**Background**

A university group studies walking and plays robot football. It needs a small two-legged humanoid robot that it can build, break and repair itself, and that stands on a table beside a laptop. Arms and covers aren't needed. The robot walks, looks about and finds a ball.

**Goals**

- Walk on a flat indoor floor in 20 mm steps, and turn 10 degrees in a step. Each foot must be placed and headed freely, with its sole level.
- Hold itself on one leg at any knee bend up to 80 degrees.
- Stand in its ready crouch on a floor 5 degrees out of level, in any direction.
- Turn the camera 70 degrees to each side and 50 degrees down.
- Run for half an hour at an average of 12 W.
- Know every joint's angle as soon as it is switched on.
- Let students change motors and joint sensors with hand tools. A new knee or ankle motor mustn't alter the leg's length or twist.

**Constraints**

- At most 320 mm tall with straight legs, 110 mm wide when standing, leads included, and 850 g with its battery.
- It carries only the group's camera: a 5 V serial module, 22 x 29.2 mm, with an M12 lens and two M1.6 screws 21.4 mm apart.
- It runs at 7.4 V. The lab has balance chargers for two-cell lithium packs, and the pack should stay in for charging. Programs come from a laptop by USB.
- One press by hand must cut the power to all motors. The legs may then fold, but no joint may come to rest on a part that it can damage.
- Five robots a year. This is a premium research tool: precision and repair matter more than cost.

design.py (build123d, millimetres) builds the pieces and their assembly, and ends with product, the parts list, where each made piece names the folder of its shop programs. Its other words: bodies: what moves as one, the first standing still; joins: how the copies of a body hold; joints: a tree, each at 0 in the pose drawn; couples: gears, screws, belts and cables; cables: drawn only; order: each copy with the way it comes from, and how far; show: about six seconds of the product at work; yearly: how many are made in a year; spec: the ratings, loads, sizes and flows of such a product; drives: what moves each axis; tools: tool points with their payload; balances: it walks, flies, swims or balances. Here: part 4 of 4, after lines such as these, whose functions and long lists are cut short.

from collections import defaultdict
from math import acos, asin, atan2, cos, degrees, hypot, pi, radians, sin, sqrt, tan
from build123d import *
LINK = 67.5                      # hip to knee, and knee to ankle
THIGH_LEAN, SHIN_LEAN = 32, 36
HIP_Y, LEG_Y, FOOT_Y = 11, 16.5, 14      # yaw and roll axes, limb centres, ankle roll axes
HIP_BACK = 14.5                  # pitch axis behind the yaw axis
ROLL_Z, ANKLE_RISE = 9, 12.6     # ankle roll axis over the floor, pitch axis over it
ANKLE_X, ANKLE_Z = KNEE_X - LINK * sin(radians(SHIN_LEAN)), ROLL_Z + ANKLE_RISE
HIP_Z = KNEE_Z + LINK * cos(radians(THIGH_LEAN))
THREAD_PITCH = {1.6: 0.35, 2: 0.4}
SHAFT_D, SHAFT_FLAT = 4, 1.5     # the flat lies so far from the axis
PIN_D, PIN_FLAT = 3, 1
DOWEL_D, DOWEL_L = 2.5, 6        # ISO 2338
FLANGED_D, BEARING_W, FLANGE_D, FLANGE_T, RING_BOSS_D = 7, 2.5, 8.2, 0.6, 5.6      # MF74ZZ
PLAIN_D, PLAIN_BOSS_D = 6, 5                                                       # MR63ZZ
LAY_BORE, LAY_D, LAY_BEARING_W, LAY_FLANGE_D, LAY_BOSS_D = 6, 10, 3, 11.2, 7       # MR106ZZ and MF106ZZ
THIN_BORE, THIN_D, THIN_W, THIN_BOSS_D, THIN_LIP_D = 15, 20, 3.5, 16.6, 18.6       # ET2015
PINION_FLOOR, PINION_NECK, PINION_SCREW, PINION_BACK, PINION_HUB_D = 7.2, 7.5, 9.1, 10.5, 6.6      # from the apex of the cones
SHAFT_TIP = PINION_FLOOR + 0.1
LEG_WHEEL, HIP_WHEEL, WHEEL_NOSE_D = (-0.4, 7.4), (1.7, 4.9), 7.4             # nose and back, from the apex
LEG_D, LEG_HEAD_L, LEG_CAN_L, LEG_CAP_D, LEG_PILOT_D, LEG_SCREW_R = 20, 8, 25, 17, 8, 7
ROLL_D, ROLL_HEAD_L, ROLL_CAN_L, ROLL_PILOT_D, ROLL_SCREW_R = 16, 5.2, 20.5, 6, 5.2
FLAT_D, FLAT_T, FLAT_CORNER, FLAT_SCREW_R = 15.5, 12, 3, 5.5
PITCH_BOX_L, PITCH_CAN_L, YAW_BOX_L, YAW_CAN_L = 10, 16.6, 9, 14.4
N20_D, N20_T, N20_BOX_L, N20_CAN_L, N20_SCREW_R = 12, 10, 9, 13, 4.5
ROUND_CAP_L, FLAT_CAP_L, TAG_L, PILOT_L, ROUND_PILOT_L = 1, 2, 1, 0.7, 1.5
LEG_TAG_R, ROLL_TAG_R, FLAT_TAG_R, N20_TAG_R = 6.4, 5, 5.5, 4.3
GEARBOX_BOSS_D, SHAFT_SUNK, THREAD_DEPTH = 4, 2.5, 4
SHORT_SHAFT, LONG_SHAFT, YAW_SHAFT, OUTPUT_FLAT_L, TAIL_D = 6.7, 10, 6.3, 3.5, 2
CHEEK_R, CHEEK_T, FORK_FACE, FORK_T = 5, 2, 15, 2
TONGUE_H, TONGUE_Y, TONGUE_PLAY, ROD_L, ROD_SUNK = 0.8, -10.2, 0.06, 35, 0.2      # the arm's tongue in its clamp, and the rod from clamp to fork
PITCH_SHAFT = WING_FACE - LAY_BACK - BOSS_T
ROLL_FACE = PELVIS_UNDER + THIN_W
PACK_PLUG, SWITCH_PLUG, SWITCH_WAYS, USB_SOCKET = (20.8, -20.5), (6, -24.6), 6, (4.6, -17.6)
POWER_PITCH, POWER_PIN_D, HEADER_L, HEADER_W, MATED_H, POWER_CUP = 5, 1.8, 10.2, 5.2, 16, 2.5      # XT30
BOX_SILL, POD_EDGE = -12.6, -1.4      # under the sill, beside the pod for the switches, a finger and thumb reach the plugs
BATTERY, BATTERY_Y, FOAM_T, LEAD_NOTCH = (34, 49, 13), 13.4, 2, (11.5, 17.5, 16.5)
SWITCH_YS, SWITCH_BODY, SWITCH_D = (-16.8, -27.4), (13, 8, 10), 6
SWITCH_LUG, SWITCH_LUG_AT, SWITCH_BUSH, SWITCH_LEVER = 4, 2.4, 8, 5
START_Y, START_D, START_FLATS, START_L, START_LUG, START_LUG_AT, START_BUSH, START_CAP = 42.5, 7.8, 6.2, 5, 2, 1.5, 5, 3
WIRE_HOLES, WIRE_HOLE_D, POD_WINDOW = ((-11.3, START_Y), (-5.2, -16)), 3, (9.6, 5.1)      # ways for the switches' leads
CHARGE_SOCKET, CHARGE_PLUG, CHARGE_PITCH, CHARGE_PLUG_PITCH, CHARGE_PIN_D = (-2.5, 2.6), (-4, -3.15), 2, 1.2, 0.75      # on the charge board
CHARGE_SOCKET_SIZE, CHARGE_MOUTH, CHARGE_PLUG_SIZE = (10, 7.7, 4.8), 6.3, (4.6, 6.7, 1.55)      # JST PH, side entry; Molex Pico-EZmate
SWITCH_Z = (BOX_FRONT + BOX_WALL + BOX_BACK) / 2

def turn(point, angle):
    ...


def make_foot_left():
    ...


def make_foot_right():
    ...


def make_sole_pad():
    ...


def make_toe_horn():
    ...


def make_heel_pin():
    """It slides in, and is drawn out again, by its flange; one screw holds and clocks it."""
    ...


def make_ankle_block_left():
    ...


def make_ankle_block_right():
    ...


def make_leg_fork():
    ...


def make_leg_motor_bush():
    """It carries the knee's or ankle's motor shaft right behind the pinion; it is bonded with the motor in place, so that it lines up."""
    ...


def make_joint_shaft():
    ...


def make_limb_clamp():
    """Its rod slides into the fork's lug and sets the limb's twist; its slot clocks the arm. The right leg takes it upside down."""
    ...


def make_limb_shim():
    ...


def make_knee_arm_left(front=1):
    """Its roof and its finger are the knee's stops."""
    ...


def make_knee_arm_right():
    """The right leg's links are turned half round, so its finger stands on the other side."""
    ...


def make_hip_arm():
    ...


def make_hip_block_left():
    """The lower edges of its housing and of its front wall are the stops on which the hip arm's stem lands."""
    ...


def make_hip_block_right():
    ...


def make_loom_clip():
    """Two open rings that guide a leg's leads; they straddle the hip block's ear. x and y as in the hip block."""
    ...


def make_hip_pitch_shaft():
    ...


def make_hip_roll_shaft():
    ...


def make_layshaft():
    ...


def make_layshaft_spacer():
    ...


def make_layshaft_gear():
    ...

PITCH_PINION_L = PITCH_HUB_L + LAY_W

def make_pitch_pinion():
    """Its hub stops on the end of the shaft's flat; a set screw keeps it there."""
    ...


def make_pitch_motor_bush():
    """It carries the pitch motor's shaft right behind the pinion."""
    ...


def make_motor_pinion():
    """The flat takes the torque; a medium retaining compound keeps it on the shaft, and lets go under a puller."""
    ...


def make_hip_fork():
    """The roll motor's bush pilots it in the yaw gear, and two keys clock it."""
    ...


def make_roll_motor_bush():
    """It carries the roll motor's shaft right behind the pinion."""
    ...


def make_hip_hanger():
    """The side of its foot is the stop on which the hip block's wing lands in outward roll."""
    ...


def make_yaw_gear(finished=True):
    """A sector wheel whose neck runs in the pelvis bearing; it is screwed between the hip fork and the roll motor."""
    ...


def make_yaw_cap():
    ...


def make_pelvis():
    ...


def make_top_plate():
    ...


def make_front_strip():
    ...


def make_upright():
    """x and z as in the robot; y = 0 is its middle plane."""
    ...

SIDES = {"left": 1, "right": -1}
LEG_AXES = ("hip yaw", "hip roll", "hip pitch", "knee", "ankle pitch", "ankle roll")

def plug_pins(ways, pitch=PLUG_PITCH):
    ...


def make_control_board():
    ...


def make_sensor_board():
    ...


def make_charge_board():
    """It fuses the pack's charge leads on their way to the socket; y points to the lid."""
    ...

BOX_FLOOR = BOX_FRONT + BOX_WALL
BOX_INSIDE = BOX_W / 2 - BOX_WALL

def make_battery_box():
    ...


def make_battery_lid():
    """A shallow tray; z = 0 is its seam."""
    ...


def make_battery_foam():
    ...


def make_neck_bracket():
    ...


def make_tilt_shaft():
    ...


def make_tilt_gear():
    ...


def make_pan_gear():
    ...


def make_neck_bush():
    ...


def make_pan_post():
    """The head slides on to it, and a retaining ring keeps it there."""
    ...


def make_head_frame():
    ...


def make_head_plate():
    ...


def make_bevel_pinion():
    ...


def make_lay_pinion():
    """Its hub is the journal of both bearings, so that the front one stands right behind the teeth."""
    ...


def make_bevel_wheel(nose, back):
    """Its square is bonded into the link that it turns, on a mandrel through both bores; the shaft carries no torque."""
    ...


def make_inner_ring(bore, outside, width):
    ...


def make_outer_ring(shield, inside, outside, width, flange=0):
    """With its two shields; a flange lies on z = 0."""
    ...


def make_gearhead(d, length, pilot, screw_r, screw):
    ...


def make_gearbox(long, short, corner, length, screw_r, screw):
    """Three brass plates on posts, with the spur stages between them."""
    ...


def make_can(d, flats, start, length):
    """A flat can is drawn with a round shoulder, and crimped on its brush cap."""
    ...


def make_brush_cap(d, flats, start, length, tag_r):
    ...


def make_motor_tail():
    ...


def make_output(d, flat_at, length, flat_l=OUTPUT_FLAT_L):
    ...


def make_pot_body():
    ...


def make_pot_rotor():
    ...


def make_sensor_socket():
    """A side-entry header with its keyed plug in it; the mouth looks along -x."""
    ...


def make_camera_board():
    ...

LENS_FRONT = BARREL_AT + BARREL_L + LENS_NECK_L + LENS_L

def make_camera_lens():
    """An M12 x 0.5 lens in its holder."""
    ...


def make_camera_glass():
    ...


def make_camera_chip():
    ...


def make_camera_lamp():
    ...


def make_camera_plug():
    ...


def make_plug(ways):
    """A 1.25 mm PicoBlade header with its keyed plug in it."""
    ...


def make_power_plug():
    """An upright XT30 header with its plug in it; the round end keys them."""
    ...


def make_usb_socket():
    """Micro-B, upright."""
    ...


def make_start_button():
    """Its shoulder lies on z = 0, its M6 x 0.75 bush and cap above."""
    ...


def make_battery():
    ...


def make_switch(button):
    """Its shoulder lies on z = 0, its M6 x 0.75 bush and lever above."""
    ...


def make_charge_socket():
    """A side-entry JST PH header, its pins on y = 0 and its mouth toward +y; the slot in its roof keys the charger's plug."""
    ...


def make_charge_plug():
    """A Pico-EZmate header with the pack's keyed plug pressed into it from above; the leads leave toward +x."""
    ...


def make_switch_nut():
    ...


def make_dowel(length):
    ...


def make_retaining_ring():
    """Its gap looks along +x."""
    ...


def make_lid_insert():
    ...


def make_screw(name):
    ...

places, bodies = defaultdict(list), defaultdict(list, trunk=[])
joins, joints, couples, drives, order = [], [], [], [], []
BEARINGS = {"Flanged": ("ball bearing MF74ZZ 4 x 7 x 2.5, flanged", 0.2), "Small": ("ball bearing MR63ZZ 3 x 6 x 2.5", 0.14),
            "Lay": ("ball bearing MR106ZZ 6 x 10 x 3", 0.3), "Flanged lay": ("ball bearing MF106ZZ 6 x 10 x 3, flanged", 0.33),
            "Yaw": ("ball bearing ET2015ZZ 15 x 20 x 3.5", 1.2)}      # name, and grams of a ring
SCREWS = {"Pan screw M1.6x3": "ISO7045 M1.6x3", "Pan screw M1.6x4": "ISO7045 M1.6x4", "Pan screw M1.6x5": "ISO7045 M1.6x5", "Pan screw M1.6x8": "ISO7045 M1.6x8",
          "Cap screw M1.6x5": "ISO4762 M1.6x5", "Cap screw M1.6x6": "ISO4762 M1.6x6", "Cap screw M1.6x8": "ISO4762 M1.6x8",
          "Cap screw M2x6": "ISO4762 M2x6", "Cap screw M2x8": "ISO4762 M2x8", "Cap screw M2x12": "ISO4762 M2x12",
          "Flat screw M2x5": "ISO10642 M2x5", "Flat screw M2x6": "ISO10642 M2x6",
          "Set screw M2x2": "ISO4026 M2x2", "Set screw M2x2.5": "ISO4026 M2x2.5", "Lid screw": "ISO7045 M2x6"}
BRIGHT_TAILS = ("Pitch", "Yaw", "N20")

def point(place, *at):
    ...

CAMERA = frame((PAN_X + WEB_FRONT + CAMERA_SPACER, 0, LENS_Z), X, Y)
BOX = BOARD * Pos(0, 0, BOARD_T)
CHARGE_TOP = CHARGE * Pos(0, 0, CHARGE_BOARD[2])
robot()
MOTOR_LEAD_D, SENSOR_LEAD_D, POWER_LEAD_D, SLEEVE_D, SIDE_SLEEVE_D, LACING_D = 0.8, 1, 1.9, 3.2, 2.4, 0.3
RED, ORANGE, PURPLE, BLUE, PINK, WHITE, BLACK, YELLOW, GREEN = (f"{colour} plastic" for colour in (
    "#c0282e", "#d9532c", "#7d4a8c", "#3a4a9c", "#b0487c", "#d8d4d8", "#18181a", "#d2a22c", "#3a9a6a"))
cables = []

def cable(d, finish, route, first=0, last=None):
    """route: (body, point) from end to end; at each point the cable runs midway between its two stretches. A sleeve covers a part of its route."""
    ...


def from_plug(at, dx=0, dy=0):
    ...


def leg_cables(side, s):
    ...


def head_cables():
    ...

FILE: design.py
def power_cables():
    def inside(*spots):
        return [("trunk", point(BOX, *at)) for at in spots]

    (x, y), notch, pack_ends = PACK_PLUG, LEAD_NOTCH[2] + 1.2, (BATTERY_Y - BATTERY[1] / 2, BATTERY_Y + BATTERY[1] / 2)
    for k, colour in ((1, BLACK), (-1, RED)):      # they arch, with slack to draw the plug
        start, pin, cup = sum(LEAD_NOTCH[:2]) / 2 + k * 1.2, y + k * POWER_PITCH / 2, MATED_H + POWER_CUP
        cable(POWER_LEAD_D, colour, inside((start, pack_ends[0], notch), (start, BOX_SILL - 0.8, notch + 0.1), (start - 2.2, BOX_SILL - 5 + k, notch + 3),
                                           (start - 3, pin - 0.5, cup + 8), (x - 5, pin, cup + 11.5), (x, pin, cup + 6), (x, pin, cup - 1)))
    for k, (colour, pin) in enumerate(zip((RED, WHITE, YELLOW, BLACK), plug_pins(4, CHARGE_PLUG_PITCH))):      # plus, balance tap, thermistor, minus
        u, v, w = point(BOX.inverse() * CHARGE_TOP, CHARGE_PLUG[0] + CHARGE_PLUG_SIZE[0] / 2, CHARGE_PLUG[1] + pin, CHARGE_PLUG_SIZE[2] / 2)
        x, back = 12.4 - 0.9 * k, BOX_FLOOR + BATTERY[2]      # they lie on the pack's back, and lift off it as the charge board is drawn out
        cable(MOTOR_LEAD_D, colour, inside((x, 31.5, back), (x, 34, back + 0.5), (x, pack_ends[1], back + 0.6), (x, 40.8, back - 0.7), (x, 41.7, back - 3.3),
                                           (x - 1.2, 42, w + 1.2), (u + 1.5, v - 0.2, w), (u, v, w)))
    (x, y), (main, stop), lug = SWITCH_PLUG, sorted(SWITCH_YS), SWITCH_BODY[2] + SWITCH_LUG - BOX_INSIDE - 1.5
    low, high = SWITCH_Z - SWITCH_LUG_AT - 0.3, SWITCH_Z + SWITCH_LUG_AT
    ends = [[(-4.2, -25.7, 10.7), (lug, main + 0.4, low)], [(-5, -25.6, 9.4), (-6.3, -28.3, 10.2), (-6, -29.3, 13.5), (lug, main - 1, high)],
            [(-5.2, -22.2, 10.3), (-6, -19, 10.5), (lug, stop - 0.4, low)], [(-4.4, -21.2, 10.8), (-4.4, -17.3, 10.5), (-4.6, -15, 13), (lug, stop + 1, high)]]
    (top_x, top_y), (pod_x, pod_y) = WIRE_HOLES
    for k in (-1, 1):
        u = k * MOTOR_LEAD_D / 2
        ends.append([(-4.3 + u, -20.5 + u, 9.8), (pod_x + u, pod_y - 1.7, 9), (pod_x + u, pod_y, 7), (pod_x + u, pod_y + 2.2, 5.1), (-7 + u, -8, 5.5), (top_x + u, 20, 5.7), (top_x + u, 34, 5.6),
                     (top_x + u, top_y - 3, 4.8), (top_x + u, top_y - 0.3, 6.8), (top_x, top_y + 2 * u, 10.5), (top_x, top_y + 1.5 * u, SWITCH_Z + k * START_LUG_AT)])
    for k, (pin, colour, end) in enumerate(zip(plug_pins(SWITCH_WAYS), (RED, ORANGE, ORANGE, YELLOW, BLACK, BLACK), ends)):      # they arch, with slack to draw the plug
        v = y - 0.7 + 0.7 * k
        cable(MOTOR_LEAD_D, colour, from_plug(SWITCH_PLUG, pin) + inside((x + pin + 0.8, y, 10.3 + 0.3 * k), ((x + pin) / 2 + 0.5, v, 13.5 + 0.5 * k), (0.2, v, 12.6), (-2.2, v, 11.1), *end))


for side_name, side_sign in SIDES.items():
    leg_cables(side_name, side_sign)
head_cables()
power_cables()


ALUMINIUM, STAINLESS, SHAFT_STEEL, BRASS = "aluminium 7075-T6", "stainless steel 303", "stainless steel 420", "brass C360"
MADE = {
    (ALUMINIUM, "aluminium"): ["Foot left", "Foot right", "Ankle block left", "Ankle block right", "Leg fork", "Limb clamp", "Knee arm left", "Knee arm right", "Hip arm",
                               "Hip block left", "Hip block right", "Hip fork", "Hip hanger", "Yaw cap", "Pelvis", "Top plate", "Front strip",
                               "Upright", "Neck bracket", "Head frame", "Head plate"],
    (STAINLESS, "stainless steel"): ["Toe horn", "Heel pin", "Tilt shaft", "Pitch pinion", "Motor pinion"],
    (SHAFT_STEEL, "stainless steel"): ["Joint shaft", "Hip pitch shaft", "Hip roll shaft", "Layshaft", "Pan post"],
    ("stainless steel 304", "stainless steel"): ["Limb shim"],
    (BRASS, "brass"): ["Layshaft gear", "Layshaft spacer", "Tilt gear", "Pan gear"],
    ("steel C45", "blackened steel"): ["Yaw gear"],
    ("phosphor bronze", "bronze"): ["Neck bush", "Roll motor bush", "Leg motor bush", "Pitch motor bush"],
    ("rubber NBR", "black rubber"): ["Sole pad"],
    ("foam", "black rubber"): ["Battery foam"],
    ("PA12", "#35332f plastic"): ["Battery box", "Battery lid"],
    ("PA12", "white plastic"): ["Loom clip"],
    ("FR4", "#1d7a4a plastic"): ["Control board", "Sensor board", "Charge board"],
}
# kind: name, grams of gearhead, motor, cap and shaft, finish of gearhead and motor, face thread, its radius and depth
GEARMOTORS = {
    "Leg": ("coreless DC planetary gear motor 20 mm, 7.4 V 1 A, 64:1, output in two ball bearings", (18, 34, 1, 1), "blackened steel", "chrome", 2, LEG_SCREW_R, THREAD_DEPTH),
    "Roll": ("coreless DC planetary gear motor 16 mm, 7.4 V 0.5 A, 100:1", (8, 18, 0.5, 1.5), "blackened steel", "stainless steel", 1.6, ROLL_SCREW_R, THREAD_DEPTH),
    "Pitch": ("DC spur gear motor 030 flat, 7.4 V 1 A, 200:1", (6, 11, 0.5, 0.5), "brass", "#b9b594 paint", 2, FLAT_SCREW_R, 3),
    "Yaw": ("DC spur gear motor 020 flat, 7.4 V 0.5 A, 150:1", (5.5, 9, 0.5, 0.5), "brass", "#b9b594 paint", 2, FLAT_SCREW_R, 3),
    "N20": ("DC spur gear motor N20, 7.4 V 0.8 A, 380:1", (4, 5, 0.4, 0.5), "brass", "#cfcaa4 paint", 1.6, N20_SCREW_R, 3),
}
BEVEL_STEEL, BEVEL_NAME = "steel 16MnCr5", "25 degrees, 16MnCr5 case-hardened to 60 HRC, yellow passivated"
CAMERA_NAME, POT_NAME = "colour camera module 5 V 0.4 W, serial, with M12 lens", "hollow-shaft potentiometer 10k, 4 mm D bore, 320 degrees"


def bought(name, finish, material, grams, **more):
    return {"bought": name, "finish": finish, "material": material, "grams": grams, **more}


def thread(male, d, pitch, start, end):
    return {"male": male, "d": d, "pitch": pitch, "from": start, "to": end}


def pieces():
    found = {name: {"folder": name.lower().replace(" ", "_"), "material": material, "finish": finish} for (material, finish), names in MADE.items() for name in names}
    found |= {piece: {"bought": name, "finish": "stainless steel"} for piece, name in SCREWS.items()}
    for kind, (name, grams) in BEARINGS.items():
        found |= {f"{kind} bearing {ring} ring": bought(name, "steel", "bearing steel 100Cr6", grams) for ring in ("outer", "inner")}
    for kind, (name, grams, head, can, d, r, depth) in GEARMOTORS.items():
        holes = [thread(False, d, THREAD_PITCH[d], [k * r, 0, 0], [k * r, 0, -depth]) for k in (-1, 1)]
        found[f"{kind} gearhead"] = bought(name, head, "brass" if head == "brass" else "steel", grams[0], threads=holes)
        found[f"{kind} motor"] = bought(name, can, "steel", grams[1])
        found[f"{kind} brush cap"] = bought(name, "black plastic", "PBT-GF30", grams[2])
        if kind in BRIGHT_TAILS:
            found[f"{kind} motor tail"] = bought(name, "chrome", "steel", 0.02)
        for shaft in ("short shaft", "long shaft") if kind == "N20" else ("output shaft",):
            found[f"{kind} {shaft}"] = bought(name, "steel", "hardened shaft steel", grams[3])
    bush, short_bush = ([thread(True, SWITCH_D, 0.75, [0, 0, 0], [0, 0, length])] for length in (SWITCH_BUSH, START_BUSH))
    set_screw = [thread(False, 2, 0.4, [SHAFT_FLAT, 0, PINION_SCREW], [PINION_HUB_D / 2, 0, PINION_SCREW])]
    return found | {
        "Dowel": {"bought": "ISO2338 2.5x6", "finish": "stainless steel"},
        "Limb rod": {"bought": "ISO2338 2.5x35", "finish": "blackened steel"},
        "Retaining ring": {"bought": "DIN6799 3.2", "finish": "blackened steel"},
        "Lid insert": {"bought": "INSERT M2x4", "finish": "brass"},
        "Bevel pinion": bought(f"bevel gear m0.7 z10, {BEVEL_NAME}, 4 mm D bore", "brass", BEVEL_STEEL, 1.1, threads=set_screw),
        "Lay pinion": bought(f"bevel gear m0.7 z10, {BEVEL_NAME}, 6 mm journal, 4 mm D bore", "brass", BEVEL_STEEL, 1.7),
        "Leg bevel wheel": bought(f"bevel gear m0.7 z20, {BEVEL_NAME}, long hub with square, 4 mm bore", "brass", BEVEL_STEEL, 2.8),
        "Hip bevel wheel": bought(f"bevel gear m0.7 z20, {BEVEL_NAME}, short hub with square, 4 mm bore", "brass", BEVEL_STEEL, 2.1),
        "Potentiometer": bought(POT_NAME, "black plastic", "PBT-GF30", 0.5),
        "Potentiometer rotor": bought(POT_NAME, "#ece8dc plastic", "acetal (POM)", 0.05),
        "Camera board": bought(CAMERA_NAME, "#24382e plastic", "FR4", 4),
        "Camera lens": bought(CAMERA_NAME, "black plastic", "PC", 7),
        "Camera glass": bought(CAMERA_NAME, "#1a1424 plastic", "glass", 0.5),
        "Camera plug": bought(CAMERA_NAME, "white plastic", "PA6", 0.3),
        "Camera chip": bought(CAMERA_NAME, "#d8d4c8 plastic", "PA6", 0.02),
        "Camera lamp": bought(CAMERA_NAME, "#c0281e plastic", "PC", 0.02),
        "Sensor socket": bought("JST SUR header and plug, 3-way, 0.5 A", "#4a4640 plastic", "PA6", 0.04),
        "Motor plug": bought("PicoBlade header and plug, 2-way, 1 A", "white plastic", "PA6", 0.1),
        "Sensor plug": bought("PicoBlade header and plug, 3-way, 1 A", "white plastic", "PA6", 0.12),
        "Camera socket": bought("PicoBlade header and plug, 4-way, 1 A", "white plastic", "PA6", 0.15),
        "Switch plug": bought("PicoBlade header and plug, 6-way, 1 A", "white plastic", "PA6", 0.2),
        "Pack plug": bought("XT30 upright header and plug, 2-way, 15 A", "black plastic", "PA6", 1.7),
        "USB socket": bought("USB micro-B socket, upright", "steel", "steel", 0.4),
        "Start button": bought("miniature momentary push button 24 V 0.1 A, M6 x 0.75 bush", "black plastic", "PA6", 1.5, threads=short_bush),
        "Charge socket": bought("JST PH header, side entry, 4-way, keyed, 2 A", "white plastic", "PA6", 0.3),
        "Charge plug": bought("Pico-EZmate header and plug, 4-way, keyed, 2 A", "black plastic", "PA6", 0.1),
        "Battery": bought("lithium polymer battery pack 7.4 V 900 mAh 15 C, with protection board, balance tap and thermistor", "#3558a8 plastic", "plastic", 48),
        "Main switch": bought("miniature toggle switch 28 V 5 A, short lever", "steel", "steel", 4, threads=bush),
        "Stop button": bought("miniature latching stop push switch 28 V 5 A", "#c0281e plastic", "PA6", 4, threads=bush),
        "Switch nut": bought("panel nut M6 x 0.75", "steel", "brass", 0.4, threads=[thread(False, SWITCH_D, 0.75, [0, 0, 0], [0, 0, 1.6])]),
    }


def stance(trunk, left, right, pan=0, tilt=0):
    """Joint angles that keep the soles level. Trunk and feet are each moved forward, left and up, and turned left, from where they stand."""
    move, offset = {"head pan": pan, "head tilt": tilt}, FOOT_Y - HIP_Y
    for (side, s), (x, y, z, heading) in zip(SIDES.items(), (left, right)):
        hip = turn((0, s * HIP_Y), trunk[3])
        u, v = turn((x - trunk[0] - hip[0], y + s * HIP_Y - trunk[1] - hip[1]), -heading)
        forward, out, down = u + ANKLE_X + HIP_BACK, s * v + offset, HIP_Z - ROLL_Z + trunk[2] - z
        roll, drop = degrees(atan2(out, down) - asin(offset / hypot(out, down))), sqrt(out ** 2 + down ** 2 - offset ** 2) - ANKLE_RISE
        swing, bend = degrees(atan2(forward, drop)), degrees(acos(hypot(forward, drop) / (2 * LINK)))
        angles = (s * (heading - trunk[3]), roll, THIGH_LEAN - bend - swing, 2 * bend - THIGH_LEAN - SHIN_LEAN, SHIN_LEAN - bend + swing, -roll)
        move |= {f"{side} {axis}": round(angle, 1) for axis, angle in zip(LEG_AXES, angles)}
    return move


STRIDE, SWAY, LANDING_SWAY, SET_BACK, RISE, FOOT_LIFT, VEER = 24, 20, 13, 3, 14, 10, 8
STILL, LEFT_DOWN, RIGHT_DOWN = (0, 0, 0, 0), (STRIDE, 1, 0, VEER), (STRIDE + 3, 1, 0, VEER)


def copies(piece, shape):
    return [place * shape for place in places[piece]]


if __name__ == "__main__":
    assembly = Compound(children=[
        *copies("Foot left", make_foot_left()),  # Foot left
        *copies("Foot right", make_foot_right()),  # Foot right
        *copies("Sole pad", make_sole_pad()),  # Sole pad
        *copies("Toe horn", make_toe_horn()),  # Toe horn
        *copies("Heel pin", make_heel_pin()),  # Heel pin
        *copies("Ankle block left", make_ankle_block_left()),  # Ankle block left
        *copies("Ankle block right", make_ankle_block_right()),  # Ankle block right
        *copies("Leg fork", make_leg_fork()),  # Leg fork
        *copies("Leg motor bush", make_leg_motor_bush()),  # Leg motor bush
        *copies("Joint shaft", make_joint_shaft()),  # Joint shaft
        *copies("Limb clamp", make_limb_clamp()),  # Limb clamp
        *copies("Limb shim", make_limb_shim()),  # Limb shim
        *copies("Knee arm left", make_knee_arm_left()),  # Knee arm left
        *copies("Knee arm right", make_knee_arm_right()),  # Knee arm right
        *copies("Hip arm", make_hip_arm()),  # Hip arm
        *copies("Hip block left", make_hip_block_left()),  # Hip block left
        *copies("Hip block right", make_hip_block_right()),  # Hip block right
        *copies("Loom clip", make_loom_clip()),  # Loom clip
        *copies("Hip pitch shaft", make_hip_pitch_shaft()),  # Hip pitch shaft
        *copies("Hip roll shaft", make_hip_roll_shaft()),  # Hip roll shaft
        *copies("Layshaft", make_layshaft()),  # Layshaft
        *copies("Layshaft gear", make_layshaft_gear()),  # Layshaft gear
        *copies("Layshaft spacer", make_layshaft_spacer()),  # Layshaft spacer
        *copies("Pitch pinion", make_pitch_pinion()),  # Pitch pinion
        *copies("Pitch motor bush", make_pitch_motor_bush()),  # Pitch motor bush
        *copies("Motor pinion", make_motor_pinion()),  # Motor pinion
        *copies("Hip fork", make_hip_fork()),  # Hip fork
        *copies("Roll motor bush", make_roll_motor_bush()),  # Roll motor bush
        *copies("Hip hanger", make_hip_hanger()),  # Hip hanger
        *copies("Yaw gear", make_yaw_gear()),  # Yaw gear
        *copies("Yaw cap", make_yaw_cap()),  # Yaw cap
        *copies("Pelvis", make_pelvis()),  # Pelvis
        *copies("Top plate", make_top_plate()),  # Top plate
        *copies("Front strip", make_front_strip()),  # Front strip
        *copies("Upright", make_upright()),  # Upright
        *copies("Control board", make_control_board()),  # Control board
        *copies("Sensor board", make_sensor_board()),  # Sensor board
        *copies("Charge board", make_charge_board()),  # Charge board
        *copies("Battery box", make_battery_box()),  # Battery box
        *copies("Battery lid", make_battery_lid()),  # Battery lid
        *copies("Battery foam", make_battery_foam()),  # Battery foam
        *copies("Neck bracket", make_neck_bracket()),  # Neck bracket
        *copies("Tilt shaft", make_tilt_shaft()),  # Tilt shaft
        *copies("Tilt gear", make_tilt_gear()),  # Tilt gear
        *copies("Pan gear", make_pan_gear()),  # Pan gear
        *copies("Neck bush", make_neck_bush()),  # Neck bush
        *copies("Pan post", make_pan_post()),  # Pan post
        *copies("Head frame", make_head_frame()),  # Head frame
        *copies("Head plate", make_head_plate()),  # Head plate
        *copies("Bevel pinion", make_bevel_pinion()),  # Bevel pinion
        *copies("Lay pinion", make_lay_pinion()),  # Lay pinion
        *copies("Leg bevel wheel", make_bevel_wheel(*LEG_WHEEL)),  # Leg bevel wheel
        *copies("Hip bevel wheel", make_bevel_wheel(*HIP_WHEEL)),  # Hip bevel wheel
        *copies("Flanged bearing outer ring", make_outer_ring(5.1, 6, FLANGED_D, BEARING_W, FLANGE_D)),  # Flanged bearing outer ring
        *copies("Flanged bearing inner ring", make_inner_ring(SHAFT_D, 5, BEARING_W)),  # Flanged bearing inner ring
        *copies("Small bearing outer ring", make_outer_ring(4.1, 5.2, PLAIN_D, BEARING_W)),  # Small bearing outer ring
        *copies("Small bearing inner ring", make_inner_ring(PIN_D, 4, BEARING_W)),  # Small bearing inner ring
        *copies("Lay bearing outer ring", make_outer_ring(7.1, 8.8, LAY_D, LAY_BEARING_W)),  # Lay bearing outer ring
        *copies("Lay bearing inner ring", make_inner_ring(LAY_BORE, LAY_BOSS_D, LAY_BEARING_W)),  # Lay bearing inner ring
        *copies("Flanged lay bearing outer ring", make_outer_ring(7.1, 8.8, LAY_D, LAY_BEARING_W, LAY_FLANGE_D)),  # Flanged lay bearing outer ring
        *copies("Flanged lay bearing inner ring", make_inner_ring(LAY_BORE, LAY_BOSS_D, LAY_BEARING_W)),  # Flanged lay bearing inner ring
        *copies("Yaw bearing outer ring", make_outer_ring(16.7, 18.4, THIN_D, THIN_W)),  # Yaw bearing outer ring
        *copies("Yaw bearing inner ring", make_inner_ring(THIN_BORE, THIN_BOSS_D, THIN_W)),  # Yaw bearing inner ring
        *copies("Leg gearhead", make_gearhead(LEG_D, LEG_HEAD_L, LEG_PILOT_D, LEG_SCREW_R, 2)),  # Leg gearhead
        *copies("Leg motor", make_can(LEG_D, LEG_D + 1, LEG_HEAD_L, LEG_CAN_L)),  # Leg motor
        *copies("Leg brush cap", make_brush_cap(LEG_CAP_D, LEG_D, LEG_HEAD_L + LEG_CAN_L, ROUND_CAP_L, LEG_TAG_R)),  # Leg brush cap
        *copies("Leg output shaft", make_output(SHAFT_D, SHAFT_FLAT, FORK_FACE - SHAFT_TIP)),  # Leg output shaft
        *copies("Roll gearhead", make_gearhead(ROLL_D, ROLL_HEAD_L, ROLL_PILOT_D, ROLL_SCREW_R, 1.6)),  # Roll gearhead
        *copies("Roll motor", make_can(ROLL_D, ROLL_D + 1, ROLL_HEAD_L, ROLL_CAN_L)),  # Roll motor
        *copies("Roll brush cap", make_brush_cap(ROLL_D, ROLL_D + 1, ROLL_HEAD_L + ROLL_CAN_L, ROUND_CAP_L, ROLL_TAG_R)),  # Roll brush cap
        *copies("Roll output shaft", make_output(SHAFT_D, SHAFT_FLAT, ROLL_FACE - SHAFT_TIP)),  # Roll output shaft
        *copies("Pitch gearhead", make_gearbox(FLAT_D, FLAT_T, FLAT_CORNER, PITCH_BOX_L, FLAT_SCREW_R, 2)),  # Pitch gearhead
        *copies("Pitch motor", make_can(FLAT_D, FLAT_T, PITCH_BOX_L, PITCH_CAN_L)),  # Pitch motor
        *copies("Pitch brush cap", make_brush_cap(FLAT_D, FLAT_T, PITCH_BOX_L + PITCH_CAN_L, FLAT_CAP_L, FLAT_TAG_R)),  # Pitch brush cap
        *copies("Pitch output shaft", make_output(PIN_D, PIN_FLAT, PITCH_SHAFT, PITCH_PINION_L)),  # Pitch output shaft
        *copies("Yaw gearhead", make_gearbox(FLAT_D, FLAT_T, FLAT_CORNER, YAW_BOX_L, FLAT_SCREW_R, 2)),  # Yaw gearhead
        *copies("Yaw motor", make_can(FLAT_D, FLAT_T, YAW_BOX_L, YAW_CAN_L)),  # Yaw motor
        *copies("Yaw brush cap", make_brush_cap(FLAT_D, FLAT_T, YAW_BOX_L + YAW_CAN_L, FLAT_CAP_L, FLAT_TAG_R)),  # Yaw brush cap
        *copies("Yaw output shaft", make_output(PIN_D, PIN_FLAT, YAW_SHAFT)),  # Yaw output shaft
        *copies("N20 gearhead", make_gearbox(N20_D, N20_T, 1, N20_BOX_L, N20_SCREW_R, 1.6)),  # N20 gearhead
        *copies("N20 motor", make_can(N20_D, N20_T, N20_BOX_L, N20_CAN_L)),  # N20 motor
        *copies("N20 brush cap", make_brush_cap(N20_D, N20_T, N20_BOX_L + N20_CAN_L, FLAT_CAP_L, N20_TAG_R)),  # N20 brush cap
        *copies("N20 short shaft", make_output(PIN_D, PIN_FLAT, SHORT_SHAFT)),  # N20 short shaft
        *copies("N20 long shaft", make_output(PIN_D, PIN_FLAT, LONG_SHAFT)),  # N20 long shaft
        *copies("Pitch motor tail", make_motor_tail()),  # Pitch motor tail
        *copies("Yaw motor tail", make_motor_tail()),  # Yaw motor tail
        *copies("N20 motor tail", make_motor_tail()),  # N20 motor tail
        *copies("Potentiometer", make_pot_body()),  # Potentiometer
        *copies("Potentiometer rotor", make_pot_rotor()),  # Potentiometer rotor
        *copies("Sensor socket", make_sensor_socket()),  # Sensor socket
        *copies("Camera board", make_camera_board()),  # Camera board
        *copies("Camera lens", make_camera_lens()),  # Camera lens
        *copies("Camera glass", make_camera_glass()),  # Camera glass
        *copies("Camera plug", make_camera_plug()),  # Camera plug
        *copies("Camera chip", make_camera_chip()),  # Camera chip
        *copies("Camera lamp", make_camera_lamp()),  # Camera lamp
        *copies("Motor plug", make_plug(2)),  # Motor plug
        *copies("Sensor plug", make_plug(3)),  # Sensor plug
        *copies("Camera socket", make_plug(4)),  # Camera socket
        *copies("Switch plug", make_plug(SWITCH_WAYS)),  # Switch plug
        *copies("Pack plug", make_power_plug()),  # Pack plug
        *copies("USB socket", make_usb_socket()),  # USB socket
        *copies("Start button", make_start_button()),  # Start button
        *copies("Charge socket", make_charge_socket()),  # Charge socket
        *copies("Charge plug", make_charge_plug()),  # Charge plug
        *copies("Battery", make_battery()),  # Battery
        *copies("Main switch", make_switch(False)),  # Main switch
        *copies("Stop button", make_switch(True)),  # Stop button
        *copies("Switch nut", make_switch_nut()),  # Switch nut
        *copies("Dowel", make_dowel(DOWEL_L)),  # Dowel
        *copies("Limb rod", make_dowel(ROD_L)),  # Limb rod
        *copies("Retaining ring", make_retaining_ring()),  # Retaining ring
        *copies("Lid insert", make_lid_insert()),  # Lid insert
        *copies("Pan screw M1.6x3", make_screw(SCREWS["Pan screw M1.6x3"])),  # Pan screw M1.6x3
        *copies("Pan screw M1.6x4", make_screw(SCREWS["Pan screw M1.6x4"])),  # Pan screw M1.6x4
        *copies("Pan screw M1.6x5", make_screw(SCREWS["Pan screw M1.6x5"])),  # Pan screw M1.6x5
        *copies("Pan screw M1.6x8", make_screw(SCREWS["Pan screw M1.6x8"])),  # Pan screw M1.6x8
        *copies("Cap screw M1.6x5", make_screw(SCREWS["Cap screw M1.6x5"])),  # Cap screw M1.6x5
        *copies("Cap screw M1.6x6", make_screw(SCREWS["Cap screw M1.6x6"])),  # Cap screw M1.6x6
        *copies("Cap screw M1.6x8", make_screw(SCREWS["Cap screw M1.6x8"])),  # Cap screw M1.6x8
        *copies("Cap screw M2x6", make_screw(SCREWS["Cap screw M2x6"])),  # Cap screw M2x6
        *copies("Cap screw M2x8", make_screw(SCREWS["Cap screw M2x8"])),  # Cap screw M2x8
        *copies("Cap screw M2x12", make_screw(SCREWS["Cap screw M2x12"])),  # Cap screw M2x12
        *copies("Flat screw M2x5", make_screw(SCREWS["Flat screw M2x5"])),  # Flat screw M2x5
        *copies("Flat screw M2x6", make_screw(SCREWS["Flat screw M2x6"])),  # Flat screw M2x6
        *copies("Set screw M2x2", make_screw(SCREWS["Set screw M2x2"])),  # Set screw M2x2
        *copies("Set screw M2x2.5", make_screw(SCREWS["Set screw M2x2.5"])),  # Set screw M2x2.5
        *copies("Lid screw", make_screw(SCREWS["Lid screw"])),  # Lid screw
    ])

product = {
    "name": "Small armless biped robot",
    "yearly": 5,
    "balances": True,
    "pieces": pieces(),
    "bodies": dict(bodies),
    "joins": joins,
    "joints": joints,
    "couples": couples,
    "drives": drives,
    "tools": [{"on": "Camera lens-1", "at": list(point(CAMERA, 0, 0, LENS_FRONT)), "payload_kg": 0}],
    "cables": cables,
    "order": order,
    "show": [{"move": move, "seconds": seconds} for move, seconds in (
        (stance((-SET_BACK, -SWAY, RISE, 0), STILL, STILL, pan=-60, tilt=-10), 0.9),
        (stance((-SET_BACK, -SWAY, RISE, VEER / 4), (STRIDE / 2, 0, FOOT_LIFT, VEER / 2), STILL, pan=-10, tilt=-10), 0.5),
        (stance((-SET_BACK, -LANDING_SWAY, RISE, VEER / 2), LEFT_DOWN, STILL, pan=45), 0.8),
        (stance((STRIDE - SET_BACK, SWAY - 2, RISE, VEER / 2), LEFT_DOWN, STILL, pan=60, tilt=15), 1.6),
        (stance((STRIDE - SET_BACK, SWAY - 2, RISE, VEER * 3 / 4), LEFT_DOWN, (STRIDE / 2, -1, FOOT_LIFT, VEER / 2), pan=25, tilt=20), 0.5),
        (stance((STRIDE - SET_BACK, LANDING_SWAY - 2, RISE, VEER), LEFT_DOWN, RIGHT_DOWN, tilt=45), 0.8),
        (stance((STRIDE + 1.5, 1, 0, VEER), LEFT_DOWN, RIGHT_DOWN), 1))],
    "spec": {"grams": 700, "volts": 7.4, "watts": 12, "run_hours": 0.5},
}
